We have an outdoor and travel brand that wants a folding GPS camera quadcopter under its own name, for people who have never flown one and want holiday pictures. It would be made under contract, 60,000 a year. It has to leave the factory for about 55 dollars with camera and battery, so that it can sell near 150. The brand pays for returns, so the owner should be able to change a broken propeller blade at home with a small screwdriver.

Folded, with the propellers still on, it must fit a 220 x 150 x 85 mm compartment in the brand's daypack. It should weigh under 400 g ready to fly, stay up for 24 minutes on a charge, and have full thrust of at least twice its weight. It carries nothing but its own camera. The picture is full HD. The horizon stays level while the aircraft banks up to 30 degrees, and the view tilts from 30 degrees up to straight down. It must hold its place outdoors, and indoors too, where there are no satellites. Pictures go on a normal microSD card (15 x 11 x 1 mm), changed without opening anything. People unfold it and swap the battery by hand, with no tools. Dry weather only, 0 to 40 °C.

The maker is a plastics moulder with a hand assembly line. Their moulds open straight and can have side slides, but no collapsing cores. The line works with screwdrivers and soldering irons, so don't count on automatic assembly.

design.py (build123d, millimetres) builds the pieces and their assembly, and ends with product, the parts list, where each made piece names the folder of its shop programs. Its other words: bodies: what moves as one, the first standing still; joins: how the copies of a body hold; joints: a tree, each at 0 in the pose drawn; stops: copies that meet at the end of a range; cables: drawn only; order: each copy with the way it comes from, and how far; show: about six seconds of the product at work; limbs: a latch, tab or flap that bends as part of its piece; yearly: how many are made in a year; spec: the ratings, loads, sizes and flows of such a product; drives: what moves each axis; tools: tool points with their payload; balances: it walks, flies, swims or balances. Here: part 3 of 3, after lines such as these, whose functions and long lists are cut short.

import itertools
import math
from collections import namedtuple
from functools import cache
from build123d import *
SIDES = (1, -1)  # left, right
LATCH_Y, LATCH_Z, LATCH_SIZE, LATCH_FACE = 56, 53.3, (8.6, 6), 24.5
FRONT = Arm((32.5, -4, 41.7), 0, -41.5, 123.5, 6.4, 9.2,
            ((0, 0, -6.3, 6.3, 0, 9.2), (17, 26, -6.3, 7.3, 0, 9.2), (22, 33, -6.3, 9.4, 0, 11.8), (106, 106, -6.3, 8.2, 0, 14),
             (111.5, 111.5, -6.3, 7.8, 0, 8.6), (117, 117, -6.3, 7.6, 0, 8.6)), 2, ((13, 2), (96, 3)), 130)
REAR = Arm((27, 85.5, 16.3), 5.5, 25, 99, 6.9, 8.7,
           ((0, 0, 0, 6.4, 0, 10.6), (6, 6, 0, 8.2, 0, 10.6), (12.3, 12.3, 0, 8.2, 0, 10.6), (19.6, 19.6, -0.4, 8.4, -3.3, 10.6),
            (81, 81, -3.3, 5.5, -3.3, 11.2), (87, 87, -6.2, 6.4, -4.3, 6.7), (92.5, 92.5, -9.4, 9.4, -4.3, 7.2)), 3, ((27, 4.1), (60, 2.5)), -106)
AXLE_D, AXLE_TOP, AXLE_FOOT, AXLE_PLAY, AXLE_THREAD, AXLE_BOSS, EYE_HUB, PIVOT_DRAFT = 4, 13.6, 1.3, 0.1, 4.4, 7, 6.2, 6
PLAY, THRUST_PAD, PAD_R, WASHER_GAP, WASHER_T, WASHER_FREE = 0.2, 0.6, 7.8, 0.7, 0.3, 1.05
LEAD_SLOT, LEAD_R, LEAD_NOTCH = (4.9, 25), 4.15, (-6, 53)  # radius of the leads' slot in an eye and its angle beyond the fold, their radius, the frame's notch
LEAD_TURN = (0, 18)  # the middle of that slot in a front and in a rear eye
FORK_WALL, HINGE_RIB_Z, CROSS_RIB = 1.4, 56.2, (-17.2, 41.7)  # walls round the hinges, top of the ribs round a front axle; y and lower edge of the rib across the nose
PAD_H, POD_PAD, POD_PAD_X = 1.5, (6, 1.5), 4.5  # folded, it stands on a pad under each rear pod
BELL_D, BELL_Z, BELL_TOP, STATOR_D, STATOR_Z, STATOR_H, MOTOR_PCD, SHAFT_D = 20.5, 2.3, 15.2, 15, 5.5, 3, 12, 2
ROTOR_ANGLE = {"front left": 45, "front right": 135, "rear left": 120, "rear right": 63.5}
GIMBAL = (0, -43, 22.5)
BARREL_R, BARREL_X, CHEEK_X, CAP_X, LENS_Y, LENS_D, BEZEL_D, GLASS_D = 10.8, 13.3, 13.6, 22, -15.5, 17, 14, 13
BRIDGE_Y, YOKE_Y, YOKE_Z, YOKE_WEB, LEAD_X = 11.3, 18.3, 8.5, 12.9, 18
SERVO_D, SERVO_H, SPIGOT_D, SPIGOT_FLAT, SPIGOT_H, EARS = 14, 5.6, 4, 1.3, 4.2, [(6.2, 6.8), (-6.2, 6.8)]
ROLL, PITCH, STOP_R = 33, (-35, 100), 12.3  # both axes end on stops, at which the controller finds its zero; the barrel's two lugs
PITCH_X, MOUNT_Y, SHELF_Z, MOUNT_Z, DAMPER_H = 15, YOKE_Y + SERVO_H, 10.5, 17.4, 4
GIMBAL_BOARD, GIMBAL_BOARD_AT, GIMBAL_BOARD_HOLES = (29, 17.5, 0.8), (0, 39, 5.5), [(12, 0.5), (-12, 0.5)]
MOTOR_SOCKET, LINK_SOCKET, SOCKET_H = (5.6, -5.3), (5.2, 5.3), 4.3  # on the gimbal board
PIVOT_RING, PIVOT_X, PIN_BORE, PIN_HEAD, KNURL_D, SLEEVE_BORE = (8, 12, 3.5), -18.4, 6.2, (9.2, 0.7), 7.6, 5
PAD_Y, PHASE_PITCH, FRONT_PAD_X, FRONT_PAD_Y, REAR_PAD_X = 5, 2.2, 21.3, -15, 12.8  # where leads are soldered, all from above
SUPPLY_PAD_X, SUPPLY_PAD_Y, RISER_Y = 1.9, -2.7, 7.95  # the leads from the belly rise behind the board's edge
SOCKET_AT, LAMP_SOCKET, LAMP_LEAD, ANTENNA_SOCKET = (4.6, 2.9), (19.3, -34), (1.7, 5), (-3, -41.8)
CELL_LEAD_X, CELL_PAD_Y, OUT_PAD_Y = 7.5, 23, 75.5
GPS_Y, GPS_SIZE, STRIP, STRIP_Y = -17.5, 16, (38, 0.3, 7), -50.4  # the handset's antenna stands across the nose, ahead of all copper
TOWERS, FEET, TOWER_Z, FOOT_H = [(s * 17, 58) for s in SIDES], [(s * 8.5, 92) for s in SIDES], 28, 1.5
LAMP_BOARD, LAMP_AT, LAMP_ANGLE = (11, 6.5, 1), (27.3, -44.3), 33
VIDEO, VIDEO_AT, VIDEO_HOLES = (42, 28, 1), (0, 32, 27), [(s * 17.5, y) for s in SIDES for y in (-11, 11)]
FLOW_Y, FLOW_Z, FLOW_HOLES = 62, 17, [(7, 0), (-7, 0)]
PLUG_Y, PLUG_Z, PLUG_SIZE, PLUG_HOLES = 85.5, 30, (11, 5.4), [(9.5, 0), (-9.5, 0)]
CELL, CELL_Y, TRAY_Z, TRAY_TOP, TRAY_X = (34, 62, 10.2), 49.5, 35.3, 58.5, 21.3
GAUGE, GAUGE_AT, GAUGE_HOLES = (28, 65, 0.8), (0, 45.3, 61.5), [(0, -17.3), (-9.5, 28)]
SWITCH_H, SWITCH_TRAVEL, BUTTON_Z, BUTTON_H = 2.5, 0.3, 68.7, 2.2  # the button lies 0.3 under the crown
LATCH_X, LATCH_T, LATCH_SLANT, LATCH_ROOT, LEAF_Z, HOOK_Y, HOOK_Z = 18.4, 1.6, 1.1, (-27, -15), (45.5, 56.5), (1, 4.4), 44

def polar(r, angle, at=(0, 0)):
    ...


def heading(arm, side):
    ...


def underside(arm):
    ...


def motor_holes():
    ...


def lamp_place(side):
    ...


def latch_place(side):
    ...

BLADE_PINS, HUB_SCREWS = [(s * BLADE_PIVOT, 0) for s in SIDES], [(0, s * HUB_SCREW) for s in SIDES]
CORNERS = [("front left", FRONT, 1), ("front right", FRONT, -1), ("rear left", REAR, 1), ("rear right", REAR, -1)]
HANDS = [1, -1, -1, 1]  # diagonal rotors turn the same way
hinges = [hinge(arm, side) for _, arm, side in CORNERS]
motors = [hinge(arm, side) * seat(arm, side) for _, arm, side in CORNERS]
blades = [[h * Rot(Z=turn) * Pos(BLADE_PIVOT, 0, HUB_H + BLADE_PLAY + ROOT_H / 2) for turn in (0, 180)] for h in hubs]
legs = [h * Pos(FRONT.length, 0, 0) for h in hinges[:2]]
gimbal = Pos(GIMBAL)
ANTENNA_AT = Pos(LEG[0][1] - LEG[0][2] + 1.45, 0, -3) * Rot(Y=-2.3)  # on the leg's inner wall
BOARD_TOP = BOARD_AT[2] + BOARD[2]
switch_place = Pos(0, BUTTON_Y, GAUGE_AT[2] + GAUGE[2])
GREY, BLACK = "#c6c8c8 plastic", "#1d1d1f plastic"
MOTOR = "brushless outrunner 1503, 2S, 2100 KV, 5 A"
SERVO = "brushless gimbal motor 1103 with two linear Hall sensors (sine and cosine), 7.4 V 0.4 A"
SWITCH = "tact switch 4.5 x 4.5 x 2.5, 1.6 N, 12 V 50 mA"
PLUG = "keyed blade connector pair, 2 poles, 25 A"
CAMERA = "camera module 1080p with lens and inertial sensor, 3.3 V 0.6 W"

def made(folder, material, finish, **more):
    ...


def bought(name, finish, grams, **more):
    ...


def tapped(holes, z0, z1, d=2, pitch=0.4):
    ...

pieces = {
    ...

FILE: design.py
    **{f"{name.capitalize()} {what}": made(f"{name} {what}".replace(" ", "_"), "ABS", GREY) for name, _, _ in CORNERS for what in ("arm", "closing shell")},
    "Leg": made("leg", "ABS", GREY), "Foot pad": made("foot_pad", "TPE", "black rubber"),
    "Detent": made("detent", "acetal (POM)", BLACK, flexible=True),
    "Hinge axle": made("hinge_axle", "cold-heading steel C10C", "nickel", threads=tapped([(0, 0)], -WASHER_GAP - AXLE_FOOT, AXLE_THREAD - WASHER_GAP - AXLE_FOOT)),
    "Cell guard": made("cell_guard", "PET", "white plastic"),
    "Hub": made("hub", "PA6-GF30", BLACK), "Hub cap": made("hub_cap", "PA6-GF30", "#303032 plastic"),
    "Blade A": made("blade_a", "PA6", "#303032 plastic"), "Blade B": made("blade_b", "PA6", "#303032 plastic"),
    "Gimbal base": made("gimbal_base", "PC", BLACK), "Gimbal mount": made("gimbal_mount", "PC", BLACK), "Yoke": made("yoke", "PA6-GF30", BLACK),
    "End cap": made("end_cap", "ABS", BLACK), "Camera front": made("camera_front", "ABS", BLACK), "Camera back": made("camera_back", "ABS", BLACK),
    "Camera pivot": made("camera_pivot", "brass C360", "brass"), "GPS cover": made("gps_cover", "ABS", BLACK),
    "Pack tray": made("pack_tray", "ABS", GREY), "Pack lid": made("pack_lid", "ABS", GREY), "Power button": made("power_button", "ABS", GREY),
    "Latch": made("latch", "acetal (POM)", "#9a9c9c plastic", flexible=True), "Light guide": made("light_guide", "PC", "#16181c plastic"),
    **{f"{name} board": made(f"{name.lower()}_board", "FR4", "green") for name in ("Control", "Gimbal", "Gauge", "Lamp")},
    "Motor stator": bought(MOTOR, "dark grey paint", 3.4, material="aluminium 6061-T6", threads=tapped(motor_holes(), 0, 2)),
    "Motor winding": bought(MOTOR, "copper", 1.4, material="copper"),
    "Motor bearing": bought(MOTOR, "steel", 0.2, material="bearing steel 100Cr6"),
    "Motor bell": bought(MOTOR, "aluminium", 3.5, material="aluminium 6061-T6", threads=tapped(HUB_SCREWS, BELL_TOP, BELL_TOP - 2.2)),
    "Motor magnets": bought(MOTOR, "nickel", 1.3),
    **{f"{axis} stator": bought(SERVO, "blackened steel", 2.2) for axis in ("Roll", "Pitch")},
    **{f"{axis} rotor": bought(SERVO, "blackened steel", 2, threads=tapped([(0, 0)], -SPIGOT_H, -0.5, 1.6, 0.35)) for axis in ("Roll", "Pitch")},
    **{f"Pivot {ring} ring": bought("ball bearing MR128ZZ 8x12x3.5", "steel", 0.5, material="bearing steel 100Cr6") for ring in ("outer", "inner")},
    "Camera module": bought(CAMERA, "black plastic", 3.5), "Camera lens": bought(CAMERA, "#14203a plastic", 0.5, material="glass"),
    "Damper": bought("silicone damper ball 6.5 x 4, 30 Shore A", "black rubber", 0.13, material="silicone"),
    "Pivot sleeve": bought("slit silicone sleeve 5 x 6.3, cut to length", "black rubber", 0.11, material="silicone"),
    "Hinge washer": bought(f"curved spring washer 4.2 x 11 x {WASHER_T}, free height {WASHER_FREE}", "steel", 0.19, material="spring steel", flexible=True),
    "GPS module": bought("GPS receiver with 15 mm patch antenna, L80 type, 3.3 V 25 mA", "#c9b38c plastic", 6),
    "Video module": bought("5 GHz WiFi video module with microSD holder, 7.4 V 2 W", "green plastic", 6),
    "Flow camera": bought("optical flow camera 640 x 480, 3.3 V 0.1 W", "black plastic", 1),
    "WiFi antenna": bought("5 GHz strip antenna 28 x 7", "black plastic", 0.3),
    "Handset antenna": bought("2.4 GHz strip dipole antenna 38 x 7", "black plastic", 0.4),
    "Catch washer": bought("wide washer DIN 9021 2.7 x 8 x 0.8", "zinc steel", 0.28, material="mild steel S235"),
    "Cell": bought("lithium polymer pouch cell 103462, 3.7 V 2200 mAh 15 C", "aluminium", 47),
    "Pack plug": bought(PLUG + ", plug", "black plastic", 1.5), "Pack socket": bought(PLUG + ", socket", "black plastic", 1.3),
    "Power switch": bought(SWITCH, "black plastic", 0.08), "Switch stem": bought(SWITCH, "black plastic", 0.02),
    "Belly pad": {"bought": f"FOOT 7x{FOOT_H}"}, "Pod pad": {"bought": f"FOOT {POD_PAD[0]}x{POD_PAD[1]}"},
    **{f"{use} screw": {"bought": "TAPPING 1.6x5"} for use in ("Board", "Video", "Plug", "Arm", "Blade", "Gimbal top", "Gimbal board", "Roll motor", "Pitch motor", "Camera")},
    **{f"{use} screw": {"bought": "TAPPING 1.6x4"} for use in ("Pod", "Flow camera", "Gauge", "Gimbal")},
    **{f"{use} screw": {"bought": "TAPPING 2x6"} for use in ("Cover", "Belly", "Catch")},
    "Motor screw": {"bought": "ISO7045 M2x4"}, "Hub screw": {"bought": "ISO7045 M2x4", "finish": "blackened steel"}, "Yoke screw": {"bought": "ISO7045 M1.6x4"},
    "Hinge screw": {"bought": "ISO7045 M2x5"},
}


def copies(piece, *numbers):
    return [f"{piece}-{n}" for n in numbers]


def share(piece, k, each):
    """The copies of a piece that belong to corner k."""
    return copies(piece, *range(k * each + 1, (k + 1) * each + 1))


def xyz(v):
    return [round(c, 3) for c in Vector(v)]


def way(place, direction=(0, 0, 1)):
    return xyz((place * Pos(direction)).position - place.position)


def put(what, direction=None, travel=15):
    step = {"put": [what] if isinstance(what, str) else what}
    return {**step, "from": list(direction), "travel": travel} if direction else step


def via(body, place, point, direction):
    return [body, xyz((place * Pos(point)).position), way(place, direction)]


def cable(d, colour, *through):
    return {"d": d, "finish": f"{colour} rubber", "through": list(through)}


X, Y, Z, BACKWARD, FORWARD, DOWN, HERE = (1, 0, 0), (0, 1, 0), (0, 0, 1), (0, 1, 0), (0, -1, 0), (0, 0, -1), Pos()
BLADE_FOLD, SPLAY, LATCH_TRAVEL = 90, 16, 4
bodies, joins, joints, stops, drives, steps, cables, propellers, parked, folded = {"frame": []}, [], [], [], [], [], [], [], {}, {}

for k, ((name, arm, side), hand) in enumerate(zip(CORNERS, HANDS)):
    shell, lid, n = f"{name.capitalize()} arm-1", f"{name.capitalize()} closing shell-1", k + 1
    pair = share("Blade A" if hand > 0 else "Blade B", k // 2, 2)
    legged = [f"Leg-{n}", f"Foot pad-{n}", f"WiFi antenna-{n}"] * (arm is FRONT)
    padded = [f"Pod pad-{n - 2}"] * (arm is REAR)
    fixed, turning = [f"Motor stator-{n}", f"Motor winding-{n}", *share("Motor bearing", k, 2)], [f"Motor bell-{n}", f"Motor magnets-{n}"]
    bodies[f"{name} arm"] = [shell, lid, f"Hinge washer-{n}", *legged, *padded, *fixed, *share("Motor screw", k, 3), *share("Arm screw", k, 2), *share("Pod screw", k, 2)]
    bodies[f"{name} rotor"] = [*turning, f"Hub-{n}", f"Hub cap-{n}", *share("Hub screw", k, 2), *share("Blade screw", k, 2)]
    # For folding, the hub is turned across the arm and both blades are laid back along it, a little outward
    along = heading(arm, side) + 180 + math.copysign(SPLAY, side * arm.fold)
    turn = (along + 90 - ROTOR_ANGLE[name] + 90) % 180 - 90
    swing = math.copysign(BLADE_FOLD, math.sin(math.radians(along - ROTOR_ANGLE[name] - turn)))
    laid = {f"{name} rotor": round(turn, 1), f"{name} blade 1": swing, f"{name} blade 2": -swing}
    parked |= laid
    folded[f"{name} fold"] = abs(arm.fold)
    axis = way(hinges[k], (0, 0, math.copysign(1, side * arm.fold)))
    joints += [{"name": f"{name} fold", "type": "hinge", "on": "frame", "moves": f"{name} arm", "at": xyz(hinges[k].position), "axis": axis,
                "range": [0, abs(arm.fold)], "after": laid, "holds_by": [f"Detent-{n}", shell], "lifted": True},
               {"name": f"{name} rotor", "type": "hinge", "on": f"{name} arm", "moves": f"{name} rotor", "at": xyz(motors[k].position), "axis": Z}]
    stops += [{"joint": f"{name} fold", "at": at, "between": [shell, "Belly-1" if arm is REAR else "Frame-1"]} for at in (0, abs(arm.fold))]
    for j, (blade, place) in enumerate(zip(pair, blades[k]), 1):
        bodies[f"{name} blade {j}"] = [blade]
        joints.append({"name": f"{name} blade {j}", "type": "hinge", "on": f"{name} rotor", "moves": f"{name} blade {j}", "at": xyz(place.position), "axis": Z,
                       "range": [-BLADE_FOLD, BLADE_FOLD], "holds_by": "load"})
    # 2100 KV gives 4.5 mN m an ampere. Hover is 0.8 N at 5,600 rpm and 2.2 A; at 5 A the propeller turns at 8,600 rpm and lifts 1.9 N
    drives.append({"joint": f"{name} rotor", "by": [fixed[0], turning[0]], "rated": 0.0125, "peak": 0.0215, "speed": 8600 * 6})
    down = way(hinges[k], DOWN)
    joins += [[f"Hinge axle-{n}", "Frame-1", "press"], *([pad, lid, "glue"] for pad in padded)]
    build = [put(shell), put(fixed + turning, Z, 20), put(share("Motor screw", k, 3), DOWN), put(lid, down), put(share("Arm screw", k, 2), down)]
    if legged:
        leg, pad, strip = legged
        joins += [[pad, leg, "press"], [strip, leg, "glue"]]
        steps.append({"group": f"{name} leg", "steps": [put(leg), put(strip, way(legs[k] * ANTENNA_AT), 40), put(pad, DOWN)]})
        build.append(put(f"@{name} leg", DOWN))
    steps.append({"group": f"{name} arm", "steps": [*build, put(share("Pod screw", k, 2), down), *(put(pad, down) for pad in padded)]})
    propellers += [{"group": f"{name} propeller", "steps": [put(f"Hub cap-{n}"), put(pair, DOWN), put(f"Hub-{n}", DOWN), put(share("Blade screw", k, 2), DOWN)]},
                   put(f"@{name} propeller", Z), put(share("Hub screw", k, 2), Z)]

for joint in joints:  # the rear arms fold first: the front legs swing over their place
    if joint["name"] in ("front left fold", "front right fold"):
        rear = joint["name"].replace("front", "rear").removesuffix("fold")
        joint["after"] = joint["after"] | {name: value for name, value in (parked | folded).items() if name.startswith(rear)}

pitching = ["Camera front-1", "Camera back-1", "Camera module-1", "Camera lens-1", *copies("Camera screw", 1, 2), "Camera pivot-1", "Pivot sleeve-1",
            "Pivot inner ring-1", "Pitch rotor-1"]
bodies["yoke"] = ["Yoke-1", "Roll rotor-1", "Yoke screw-1", "Pitch stator-1", *copies("Pitch motor screw", 1, 2), *copies("End cap", 1, 2), "Pivot outer ring-1"]
bodies["camera"] = pitching
bodies["pack"] = ["Pack tray-1", "Pack lid-1", *copies("Latch", 1, 2), *copies("Cell", 1, 2), "Cell guard-1", "Pack socket-1", "Gauge board-1", *copies("Gauge screw", 1, 2),
                  "Power switch-1", "Light guide-1"]
bodies["button"] = ["Power button-1", "Switch stem-1"]
joints += [{"name": "gimbal roll", "type": "hinge", "on": "frame", "moves": "yoke", "at": GIMBAL, "axis": Y, "range": [-ROLL, ROLL]},
           {"name": "gimbal pitch", "type": "hinge", "on": "yoke", "moves": "camera", "at": GIMBAL, "axis": X, "range": PITCH},
           {"name": "pack", "type": "slide", "on": "frame", "moves": "pack", "at": [0, LATCH_Y, TRAY_Z], "axis": Z, "range": [0, 30], "comes_out": True,
            "after": {"left latch": LATCH_TRAVEL, "right latch": LATCH_TRAVEL}, "holds_by": "hand"},  # seated, the latches hold it; lifted, the hand
           {"name": "power button", "type": "slide", "on": "pack", "moves": "button", "at": xyz(switch_place.position), "axis": DOWN, "range": [0, SWITCH_TRAVEL],
            "holds_by": ["Switch stem-1", "Power switch-1"]}]
stops += [{"joint": "pack", "at": 0, "between": ["Pack tray-1", "Frame-1"]},
          *({"joint": "gimbal roll", "at": at, "between": ["Yoke-1", "Gimbal mount-1"]} for at in (-ROLL, ROLL)),
          *({"joint": "gimbal pitch", "at": at, "between": [shell, "Yoke-1"]} for at, shell in zip(PITCH, ("Camera back-1", "Camera front-1"))),
          *({"joint": f"{name} latch", "at": LATCH_TRAVEL, "between": [f"{name} latch", "Pack tray-1"]} for name in ("left", "right")),
          *({"joint": "power button", "at": at, "between": ["Switch stem-1", "Power switch-1"]} for at in (0, SWITCH_TRAVEL))]
# The gimbal motors give 8 mN m an ampere: 0.2 A rated, 0.4 A peak; unbalance asks 0.4 mN m of the roll and 0.3 of the pitch
drives += [{"joint": f"gimbal {axis.lower()}", "by": [f"{axis} stator-1", f"{axis} rotor-1"], "rated": 0.0016, "peak": 0.0032, "speed": 120} for axis in ("Roll", "Pitch")]
limbs = [{"name": f"{name} latch", "of": f"Latch-{n}", "box": [[LATCH_X - 1, LATCH_ROOT[1] + 1.5, 40], [26, 6, 58]], "axis": Z, "range": [0, LATCH_TRAVEL],
          "at": xyz((latch_place(side) * Pos(LATCH_X + LATCH_T / 2, LATCH_ROOT[1] + 1.5, LATCH_Z)).position)} for n, name, side in ((1, "left", 1), (2, "right", -1))]
joins += [["Left lamp lens-1", "Top cover-1", "glue"], ["Right lamp lens-1", "Top cover-1", "glue"], *[[f"Lamp board-{n}", "Frame-1", "glue"] for n in (1, 2)],
          ["GPS module-1", "Control board-1", "solder"], ["GPS cover-1", "Control board-1", "glue"], ["Handset antenna-1", "Frame-1", "glue"],
          *[[f"Belly pad-{n}", "Belly-1", "glue"] for n in (1, 2)],
          *[[f"Damper-{n}", plate, "snap"] for n in (1, 2, 3, 4) for plate in ("Gimbal base-1", "Gimbal mount-1")],
          *[[f"End cap-{n}", "Yoke-1", "glue"] for n in (1, 2)], ["Pivot outer ring-1", "Yoke-1", "glue"], ["Camera pivot-1", "Camera back-1", "press"],
          ["Camera pivot-1", "Pivot inner ring-1", "press"], ["Pivot sleeve-1", "Camera pivot-1", "press"], ["Pitch rotor-1", "Camera back-1", "glue"],
          ["Pack lid-1", "Pack tray-1", "weld"], *[[f"Latch-{n}", "Pack tray-1", "press"] for n in (1, 2)], ["Cell-1", "Pack tray-1", "glue"], ["Cell-2", "Cell-1", "glue"],
          ["Cell guard-1", "Cell-2", "glue"],
          ["Pack socket-1", "Pack tray-1", "glue"], ["Power switch-1", "Gauge board-1", "solder"], ["Light guide-1", "Pack lid-1", "glue"],
          ["Power button-1", "Switch stem-1", "rests"], ["Camera lens-1", "Camera module-1", "glue"]]

# The frame lies on its back until the belly is on: detents, arms and washers drop onto their pegs and axles, and the leads of the gimbal, the flow camera and
# the video module are plugged in the open. The leads for the control board are led up through the deck, and are soldered or plugged there from above.
order = [*steps,
         {"group": "control", "steps": [put("Control board-1"), put("GPS module-1", Z), put("GPS cover-1", Z)]},
         {"group": "cover", "steps": [put("Top cover-1"), *[{"put": [f"{name} lamp lens-1"], "path": [[0, 8, 0], [0, 0, -25]]} for name in ("Left", "Right")]]},
         {"group": "camera", "steps": [put("Camera front-1"), put(["Camera module-1", "Camera lens-1"], BACKWARD, 25), put("Camera back-1", BACKWARD),
                                       put(copies("Camera screw", 1, 2), BACKWARD)]},
         {"group": "pivot", "steps": [put(["Pivot outer ring-1", "Pivot inner ring-1"]), put("Camera pivot-1", (-1, 0, 0))]},
         {"group": "gimbal", "steps": [
             put("Gimbal mount-1"), {"put": copies("Damper", 1, 2, 3, 4), "from": Z, "travel": 10}, put("Gimbal base-1", Z, 15),
             put(copies("Catch washer", 1, 2), DOWN, 25), put(copies("Catch screw", 1, 2), DOWN, 25),
             put("Gimbal board-1", DOWN), put(copies("Gimbal board screw", 1, 2), DOWN),
             put(["Roll stator-1", "Roll rotor-1"], FORWARD), put(copies("Roll motor screw", 1, 2), FORWARD), put("Yoke-1", FORWARD), put("Yoke screw-1", FORWARD, 30),
             put("@camera", FORWARD, 30), put(["Pitch stator-1", "Pitch rotor-1"], X), put(copies("Pitch motor screw", 1, 2), X),
             put("@pivot", (-1, 0, 0)), put("Pivot sleeve-1", (-1, 0, 0)),
             put("End cap-1", X), put("End cap-2", (-1, 0, 0))]},
         {"group": "gauge", "steps": [put("Gauge board-1"), put(["Power switch-1", "Switch stem-1"], Z)]},
         {"group": "pack lid", "steps": [put("Pack lid-1"), put(["Power button-1", "Light guide-1"], DOWN, 30), put("@gauge", DOWN, 25), put(copies("Gauge screw", 1, 2), DOWN, 25)]},
         {"group": "pack", "steps": [put("Pack tray-1"), put(copies("Latch", 1, 2) + ["Pack socket-1"], Z, 30), put("Cell-1", Z, 30), put("Cell-2", Z, 30), put("Cell guard-1", Z), put("@pack lid", Z, 25)]},
         put("Frame-1"), *[put(f"Hinge axle-{n}", way(h, DOWN), 30) for n, h in enumerate(hinges, 1)], put(copies("Detent", 1, 2, 3, 4), DOWN, 30),
         put("Pack plug-1", DOWN, 35), put(copies("Plug screw", 1, 2), DOWN, 25),
         *[put(what, way(h, DOWN), 45) for n, (h, (name, _, _)) in enumerate(zip(hinges, CORNERS), 1) for what in (f"@{name} arm", f"Hinge washer-{n}")],
         put(["Video module-1", "Flow camera-1"], DOWN, 25), put(copies("Video screw", 1, 2, 3, 4) + copies("Flow camera screw", 1, 2), DOWN, 25),
         put("@gimbal", DOWN, 45), put(copies("Gimbal screw", 1, 2), DOWN, 40),
         put("Belly-1", DOWN, 45), put(copies("Belly screw", *range(1, 9)), DOWN, 40),
         *[put(f"Hinge screw-{n}", way(h, DOWN), 35) for n, h in enumerate(hinges, 1)], put(copies("Belly pad", 1, 2), DOWN),
         put("Gimbal top screw-1", Z), put("Handset antenna-1", Z), put("@control", Z), put(copies("Board screw", 1, 2, 3, 4), Z), put(copies("Lamp board", 1, 2), Z),
         put("@cover", Z, 35), put(copies("Cover screw", 1, 2), DOWN, 20), *propellers, put("@pack", Z, 40)]

# Rails: pack 7.4 V, 5 A mean and 21 A peak (24 A when full), from two 33 A cells through the gauge board's 30 A fuse, its protection switches (they trip above
#   45 A) and its power switch, 18 AWG leads and the blade connector to the control board. The pack is charged on its own, at 0.8 A, by the USB lead that comes
#   with it, whose charger balances the cells: its keyed socket carries both poles, the cells' middle and a thermistor.
#   3.3 V, 0.12 A, from the control board's regulator: processors, inertial sensor, barometer, compass, GPS, radio and its amplifier.
#   3.3 V, 30 mA, from the gimbal board's regulator: its processor and the Hall sensors.
# Rotor motors: one sensorless controller with three MOSFET half bridges each on the control board, three 28 AWG leads through the arm's eye.
#   The leads of the motors and the supply are soldered to the board. The firmware allows a motor its 5 A for ten seconds, then 2.75 A.
# Gimbal motors: two drivers on the gimbal board; three phase cores and four for the two Hall sensors each, on a 7-way plug. The board takes 7.4 V and commands by three cores, so that its plug fits no other socket.
# Video module: 7.4 V and data by four cores; it feeds the camera, the flow camera and the legs' antennas, whose MHF4 plugs pass the eyes' slots.
# Camera: a micro-coax bundle to the video module, and its inertial sensor's four cores to the gimbal board, both with their plugs through the hollow pivot.
# Handset antenna: a coaxial lead on a U.FL plug.
# There are no brakes or fans; the handset stops the motors in firmware, the pack's button cuts the supply.
def fixed_way(*points, body="frame", place=HERE):
    return [via(body, place, *point) for point in points]


video_z, plug_top, over_ribs = VIDEO_AT[2] - 1, BOARD_TOP + SOCKET_H, HINGE_RIB_Z + 2.3
for k, (name, arm, side) in enumerate(CORNERS):
    link, low, (px, py, pz), top = f"{name} arm", underside(arm), arm.pivot, arm.height
    lane, rise = -2.35, arm.fold / 2 + LEAD_TURN[arm is REAR] + 6 * (arm is FRONT)  # where the leads leave the eye, in the open arm's plan
    in_arm = lambda x, y, z, direction=(-1, 0, 0), body=link: via(body, hinges[k], (x, side * y, z), (direction[0], side * direction[1], direction[2]))
    on_side = lambda *points: [via("frame", HERE, (side * p[0], *p[1:]), (side * d[0], *d[1:])) for p, d in points]
    through_eye = lambda angle, z: [in_arm(*polar(r, angle), height, Z, "frame") for r, height in ((LEAD_R - 0.3, top - 1.6), (LEAD_R, z))]
    for j, colour in zip((-1, 0, 1), ("red", "black", "yellow")):
        gap, angle = 0.92 * j, rise + 13 * j
        path = [via(link, motors[k], (-8, side * gap, 0), DOWN), in_arm(arm.length - 11.2, gap, low + 3.4)]
        x, y = polar(LEAD_R, angle + arm.angle, (px, py))
        if arm is FRONT:
            pad = FRONT_PAD_Y - j * PHASE_PITCH
            path += [in_arm(arm.length - 22, lane + gap, low + 4.4), in_arm(28, lane + gap, low + 4.8)]
            path += [in_arm(13, lane + gap, 3.6), in_arm(8.4, gap - 0.4, 3.6, (-0.9, 0.3 + 0.15 * j, 0)), *through_eye(angle, over_ribs - 3 - pz)]
            path += on_side(((x - 2.8, y - 1.1, over_ribs), (-0.9, -0.45, 0)), ((FRONT_PAD_X + 2.8, pad + 1.7, over_ribs - 0.3), (-0.85, -0.5, 0)),
                            ((FRONT_PAD_X, pad, over_ribs - 3.6), DOWN), ((FRONT_PAD_X, pad, BOARD_TOP), DOWN))
        else:
            pad = REAR_PAD_X - j * PHASE_PITCH
            path += [*(in_arm(along, across - 2.65, 2.7 + gap) for along, across in reversed(arm.screws)), in_arm(11, 3.7, 2.7 + gap),
                     in_arm(5.4, 1.7, 2.9 + gap, (-0.5, -0.85, 0.1)), *through_eye(angle, top + 0.2)]
            path += on_side(((*polar(4.4, angle - 26, (px, py - 1.2)), 28.8 + 0.8 * gap), (*polar(1, angle - 116), 0.35)), ((px - 8, py - 7.4 - gap, 29.7), (-0.85, -0.5, 0)), ((11.2 - gap, 64, 31), FORWARD),
                            ((pad - 4.6, RISER_Y + 3.2, 31), FORWARD), ((pad - 4.6, RISER_Y, 34.2), Z), ((pad - 4.6, RISER_Y, BOARD_TOP + 2), Z),
                            ((pad - 2.3, (RISER_Y + PAD_Y) / 2, BOARD_TOP + 4.8), (0.84, -0.54, 0)), ((pad, PAD_Y, BOARD_TOP + 2), DOWN), ((pad, PAD_Y, BOARD_TOP), DOWN))
        cables.append(cable(0.9, colour, *path))
    if arm is FRONT:
        x, y = polar(LEAD_R, rise - 26 + arm.angle, (px, py))
        cables.append(cable(0.7, "grey", via(link, legs[k] * ANTENNA_AT, (0.3, 0, 0), Z), in_arm(arm.length + 4.9, 0, -0.1, Z), in_arm(arm.length + 2.6, 0, 2.2),
                            in_arm(arm.length - 11, 0, 2.1), in_arm(arm.length - 22, lane - 0.6, 2.2), in_arm(13, lane - 0.6, 2.1), *through_eye(rise - 26, over_ribs - 2.2 - pz),
                            *on_side(((x - 2.6, y + 1, over_ribs + 0.6), (-0.85, 0.5, 0)), ((17.2, RISER_Y - 0.4, over_ribs), (-1, 0.15, 0)),
                                     ((14.4, RISER_Y, 54.5), DOWN), ((14.4, RISER_Y, 27), DOWN), ((12.5, 14, 22), BACKWARD), ((11, 20, VIDEO_AT[2]), Z))))
        for s, colour in zip(SIDES, ("red", "black")):
            x, y = LAMP_SOCKET
            cables.append(cable(0.6, colour, via("frame", lamp_place(side), (s * LAMP_LEAD[0], LAMP_BOARD[2] / 2, LAMP_LEAD[1]), BACKWARD),
                                *on_side(((x + 1.8, y - 2 + s * side * 0.5, plug_top + 2.2), (-0.55, 0.83, 0)), ((x, y + s * side * 0.5, plug_top), DOWN),
                                         ((x, y + s * side * 0.5, BOARD_TOP), DOWN))))
cables.append(cable(0.8, "grey", *fixed_way(((0, STRIP_Y + STRIP[1], 53), BACKWARD), ((ANTENNA_SOCKET[0], ANTENNA_SOCKET[1] - 1.3, BOARD_TOP + 1.4), BACKWARD))))
under_gauge = GAUGE_AT[2] - 0.85
for side, colour in zip(SIDES, ("red", "black")):
    x, arch = side * SUPPLY_PAD_X, (RISER_Y - SUPPLY_PAD_Y) / 2
    cables += [cable(1.6, colour, *fixed_way(((x, PLUG_Y, PLUG_Z - 1.2), DOWN), ((x, PLUG_Y - 6.3, 22.5), FORWARD), ((x, 50, 30), FORWARD), ((x, RISER_Y + 5, 30), FORWARD),
                                             ((x, RISER_Y, 35), Z), ((x, RISER_Y, BOARD_TOP + 3), Z), ((x, RISER_Y - arch, BOARD_TOP + 3 + arch), FORWARD),
                                             ((x, SUPPLY_PAD_Y, BOARD_TOP + 3), DOWN), ((x, SUPPLY_PAD_Y, BOARD_TOP), DOWN))),
               cable(1.6, colour, *fixed_way(((x, PLUG_Y, TRAY_Z + 9), Z), ((x, PLUG_Y, under_gauge - 5.5), Z), ((x, PLUG_Y - 5.5, under_gauge), FORWARD),
                                             ((x, OUT_PAD_Y, under_gauge), FORWARD), body="pack"))]
front = CELL_Y - CELL[1] / 2
for x, z, d, colour in ((CELL_LEAD_X, 49, 1.6, "red"), (0, 44, 0.9, "white"), (-CELL_LEAD_X, 41.5, 1.6, "black")):
    cables.append(cable(d, colour, *fixed_way(((x, front, z), FORWARD), ((x, front - 4.9, z + 5), Z), ((x, front - 4.9, under_gauge - 4.9), Z),
                                              ((x, front, under_gauge), BACKWARD), ((x, CELL_PAD_Y, under_gauge), BACKWARD), body="pack")))
cables.append(cable(0.5, "grey", *fixed_way(((1.2, front, 44), FORWARD), ((1.2, front - 2.5, 46.5), Z), ((1.2, front, 49), BACKWARD), body="pack")))
under_board = GIMBAL_BOARD_AT[2] - SOCKET_H
link_y, motor_y = (GIMBAL_BOARD_AT[1] + socket[1] for socket in (LINK_SOCKET, MOTOR_SOCKET))


def riser(side, n):
    """A core's way up behind the control board, and into its socket."""
    x, y = side * SOCKET_AT[0], SOCKET_AT[1]
    return fixed_way(((x + side * 0.6 * n, RISER_Y, 30), Z), ((x + side * 0.6 * n, RISER_Y, plug_top + 1), Z),
                     ((x + side * 0.3 * n, (RISER_Y + y + n) / 2, plug_top + 3.6), FORWARD), ((x, y + n, plug_top), DOWN))


# On both links red is the supply and lands on pin 1, black is ground and lands on pin 2
for n, colour in zip((1.5, 0.5, -0.5, -1.5), ("red", "black", "white", "yellow")):
    x = SOCKET_AT[0] + 0.6 * n
    cables.append(cable(0.55, colour, *fixed_way(((x, VIDEO_AT[1] - 14, video_z), FORWARD), ((x, RISER_Y + 4, video_z), FORWARD)), *riser(1, n)))
for n, colour in zip((-1, 0, 1), ("red", "black", "white")):
    x = -n - LINK_SOCKET[0]
    cables.append(cable(0.55, colour, *fixed_way(((x, link_y, under_board), DOWN), ((x, link_y + 3.3, under_board - 3.3), BACKWARD), place=gimbal), *riser(-1, n)))
# The gimbal's leads pass the back of the camera's bay on either side of the roll motor's wall
SLIT_X, SLIT_Y = 9.6, MOUNT_Y + 3
for n, colour in zip(range(-3, 4), itertools.cycle(("black", "white"))):
    above = gimbal * Pos(0.22 * (-1) ** n, 0, 0.25 * n)
    plugged = lambda x: [via("frame", above, (math.copysign(SLIT_X, x), SLIT_Y, -0.8), BACKWARD),
                         *fixed_way((((x + n) * 0.7 + math.copysign(SLIT_X, x) * 0.3, motor_y - 2.2, -1.6), BACKWARD), ((x + n, motor_y, under_board), Z), place=gimbal)]
    cables += [cable(0.4, colour, *fixed_way(((-SERVO_D / 2, MOUNT_Y - 0.8, -0.8), (-1, -0.2, 0)), ((-SLIT_X, MOUNT_Y + 0.6, -0.8), (-0.3, 1, 0)), place=above),
                     *plugged(-MOTOR_SOCKET[0])),
               cable(0.4, colour, *fixed_way(((PITCH_X + SERVO_H - 0.5, SERVO_D / 2, 0), BACKWARD), ((LEAD_X + 1, BRIDGE_Y + 0.7, 0), BACKWARD), ((LEAD_X, 16, 0), BACKWARD),
                                             body="yoke", place=above),
                     via("frame", above, (14, 21, -3), (-0.8, 0.6, 0)), *plugged(MOTOR_SOCKET[0]))]
through_pivot = lambda z: [via(body, gimbal, (x, y, z + rise), direction) for body, x, y, rise, direction in (
    ("camera", -5.5, 0, 0, (-1, 0, 0)), ("camera", PIVOT_X, 0.4, 0, (-1, 0.2, 0)), ("yoke", PIVOT_X - 2.4, 3.4, 0, BACKWARD),
    ("yoke", -LEAD_X - 1, BRIDGE_Y + 0.7, 0, BACKWARD), ("yoke", -LEAD_X, 16, 0, BACKWARD), ("frame", -14, 21, 3.5, (0.8, 0.6, 0)), ("frame", -SLIT_X, SLIT_Y, 2.6, BACKWARD),
    ("frame", -12, motor_y, 0, (-0.1, 0.9, -0.4)))]
cables += [cable(1, "white", *fixed_way(((0, FLOW_Y - 5.5, FLOW_Z + 1.7), FORWARD), ((0, VIDEO_AT[1] + 14, video_z), FORWARD))),
           cable(0.7, "black", *through_pivot(-0.33), via("frame", gimbal, (-12, 42, -4.5), BACKWARD), via("frame", HERE, (-3, VIDEO_AT[1] - 14, video_z), BACKWARD)),
           cable(0.6, "grey", *through_pivot(0.37), via("frame", gimbal, (1.5, link_y - 3, -2.8), (0.9, 0.4, 0)), via("frame", gimbal, (LINK_SOCKET[0], link_y, under_board), Z))]

spin = lambda turns: {f"{name} rotor": hand * 360 * turns for (name, _, _), hand in zip(CORNERS, HANDS)}
product = {
    "name": "Folding GPS camera quadcopter", "yearly": 60000, "pieces": pieces, "bodies": bodies, "joins": joins, "joints": joints, "stops": stops,
    "limbs": limbs, "drives": drives, "balances": True, "cables": cables, "order": order,
    "tools": [{"on": "Camera front-1", "at": [0, GIMBAL[1] + LENS_Y, GIMBAL[2]], "payload_kg": 0}],  # it carries nothing but its own camera
    "show": [{"move": {"power button": SWITCH_TRAVEL}, "seconds": 0.3},
             {"move": {**spin(3), "power button": 0, "gimbal pitch": 90, "gimbal roll": 25}, "seconds": 1.5, "steady": True},
             {"move": {**spin(6), "gimbal pitch": -30, "gimbal roll": -25}, "seconds": 1.5, "steady": True},
             {"move": {**{joint: value + spin(6).get(joint, 0) for joint, value in parked.items()}, "gimbal pitch": 0, "gimbal roll": 0}, "seconds": 1},
             {"move": {joint: value for joint, value in folded.items() if "rear" in joint}, "seconds": 1},
             {"move": {joint: value for joint, value in folded.items() if "front" in joint}, "seconds": 1}],
    "spec": {"grams": 320, "volts": 7.4, "watts": 39, "run_hours": 0.4,
             "loads": [{"on": f"Motor stator-{k + 1}", "newtons": 1.9, "way": Z, "at": xyz(m.position)} for k, m in enumerate(motors)]},
}
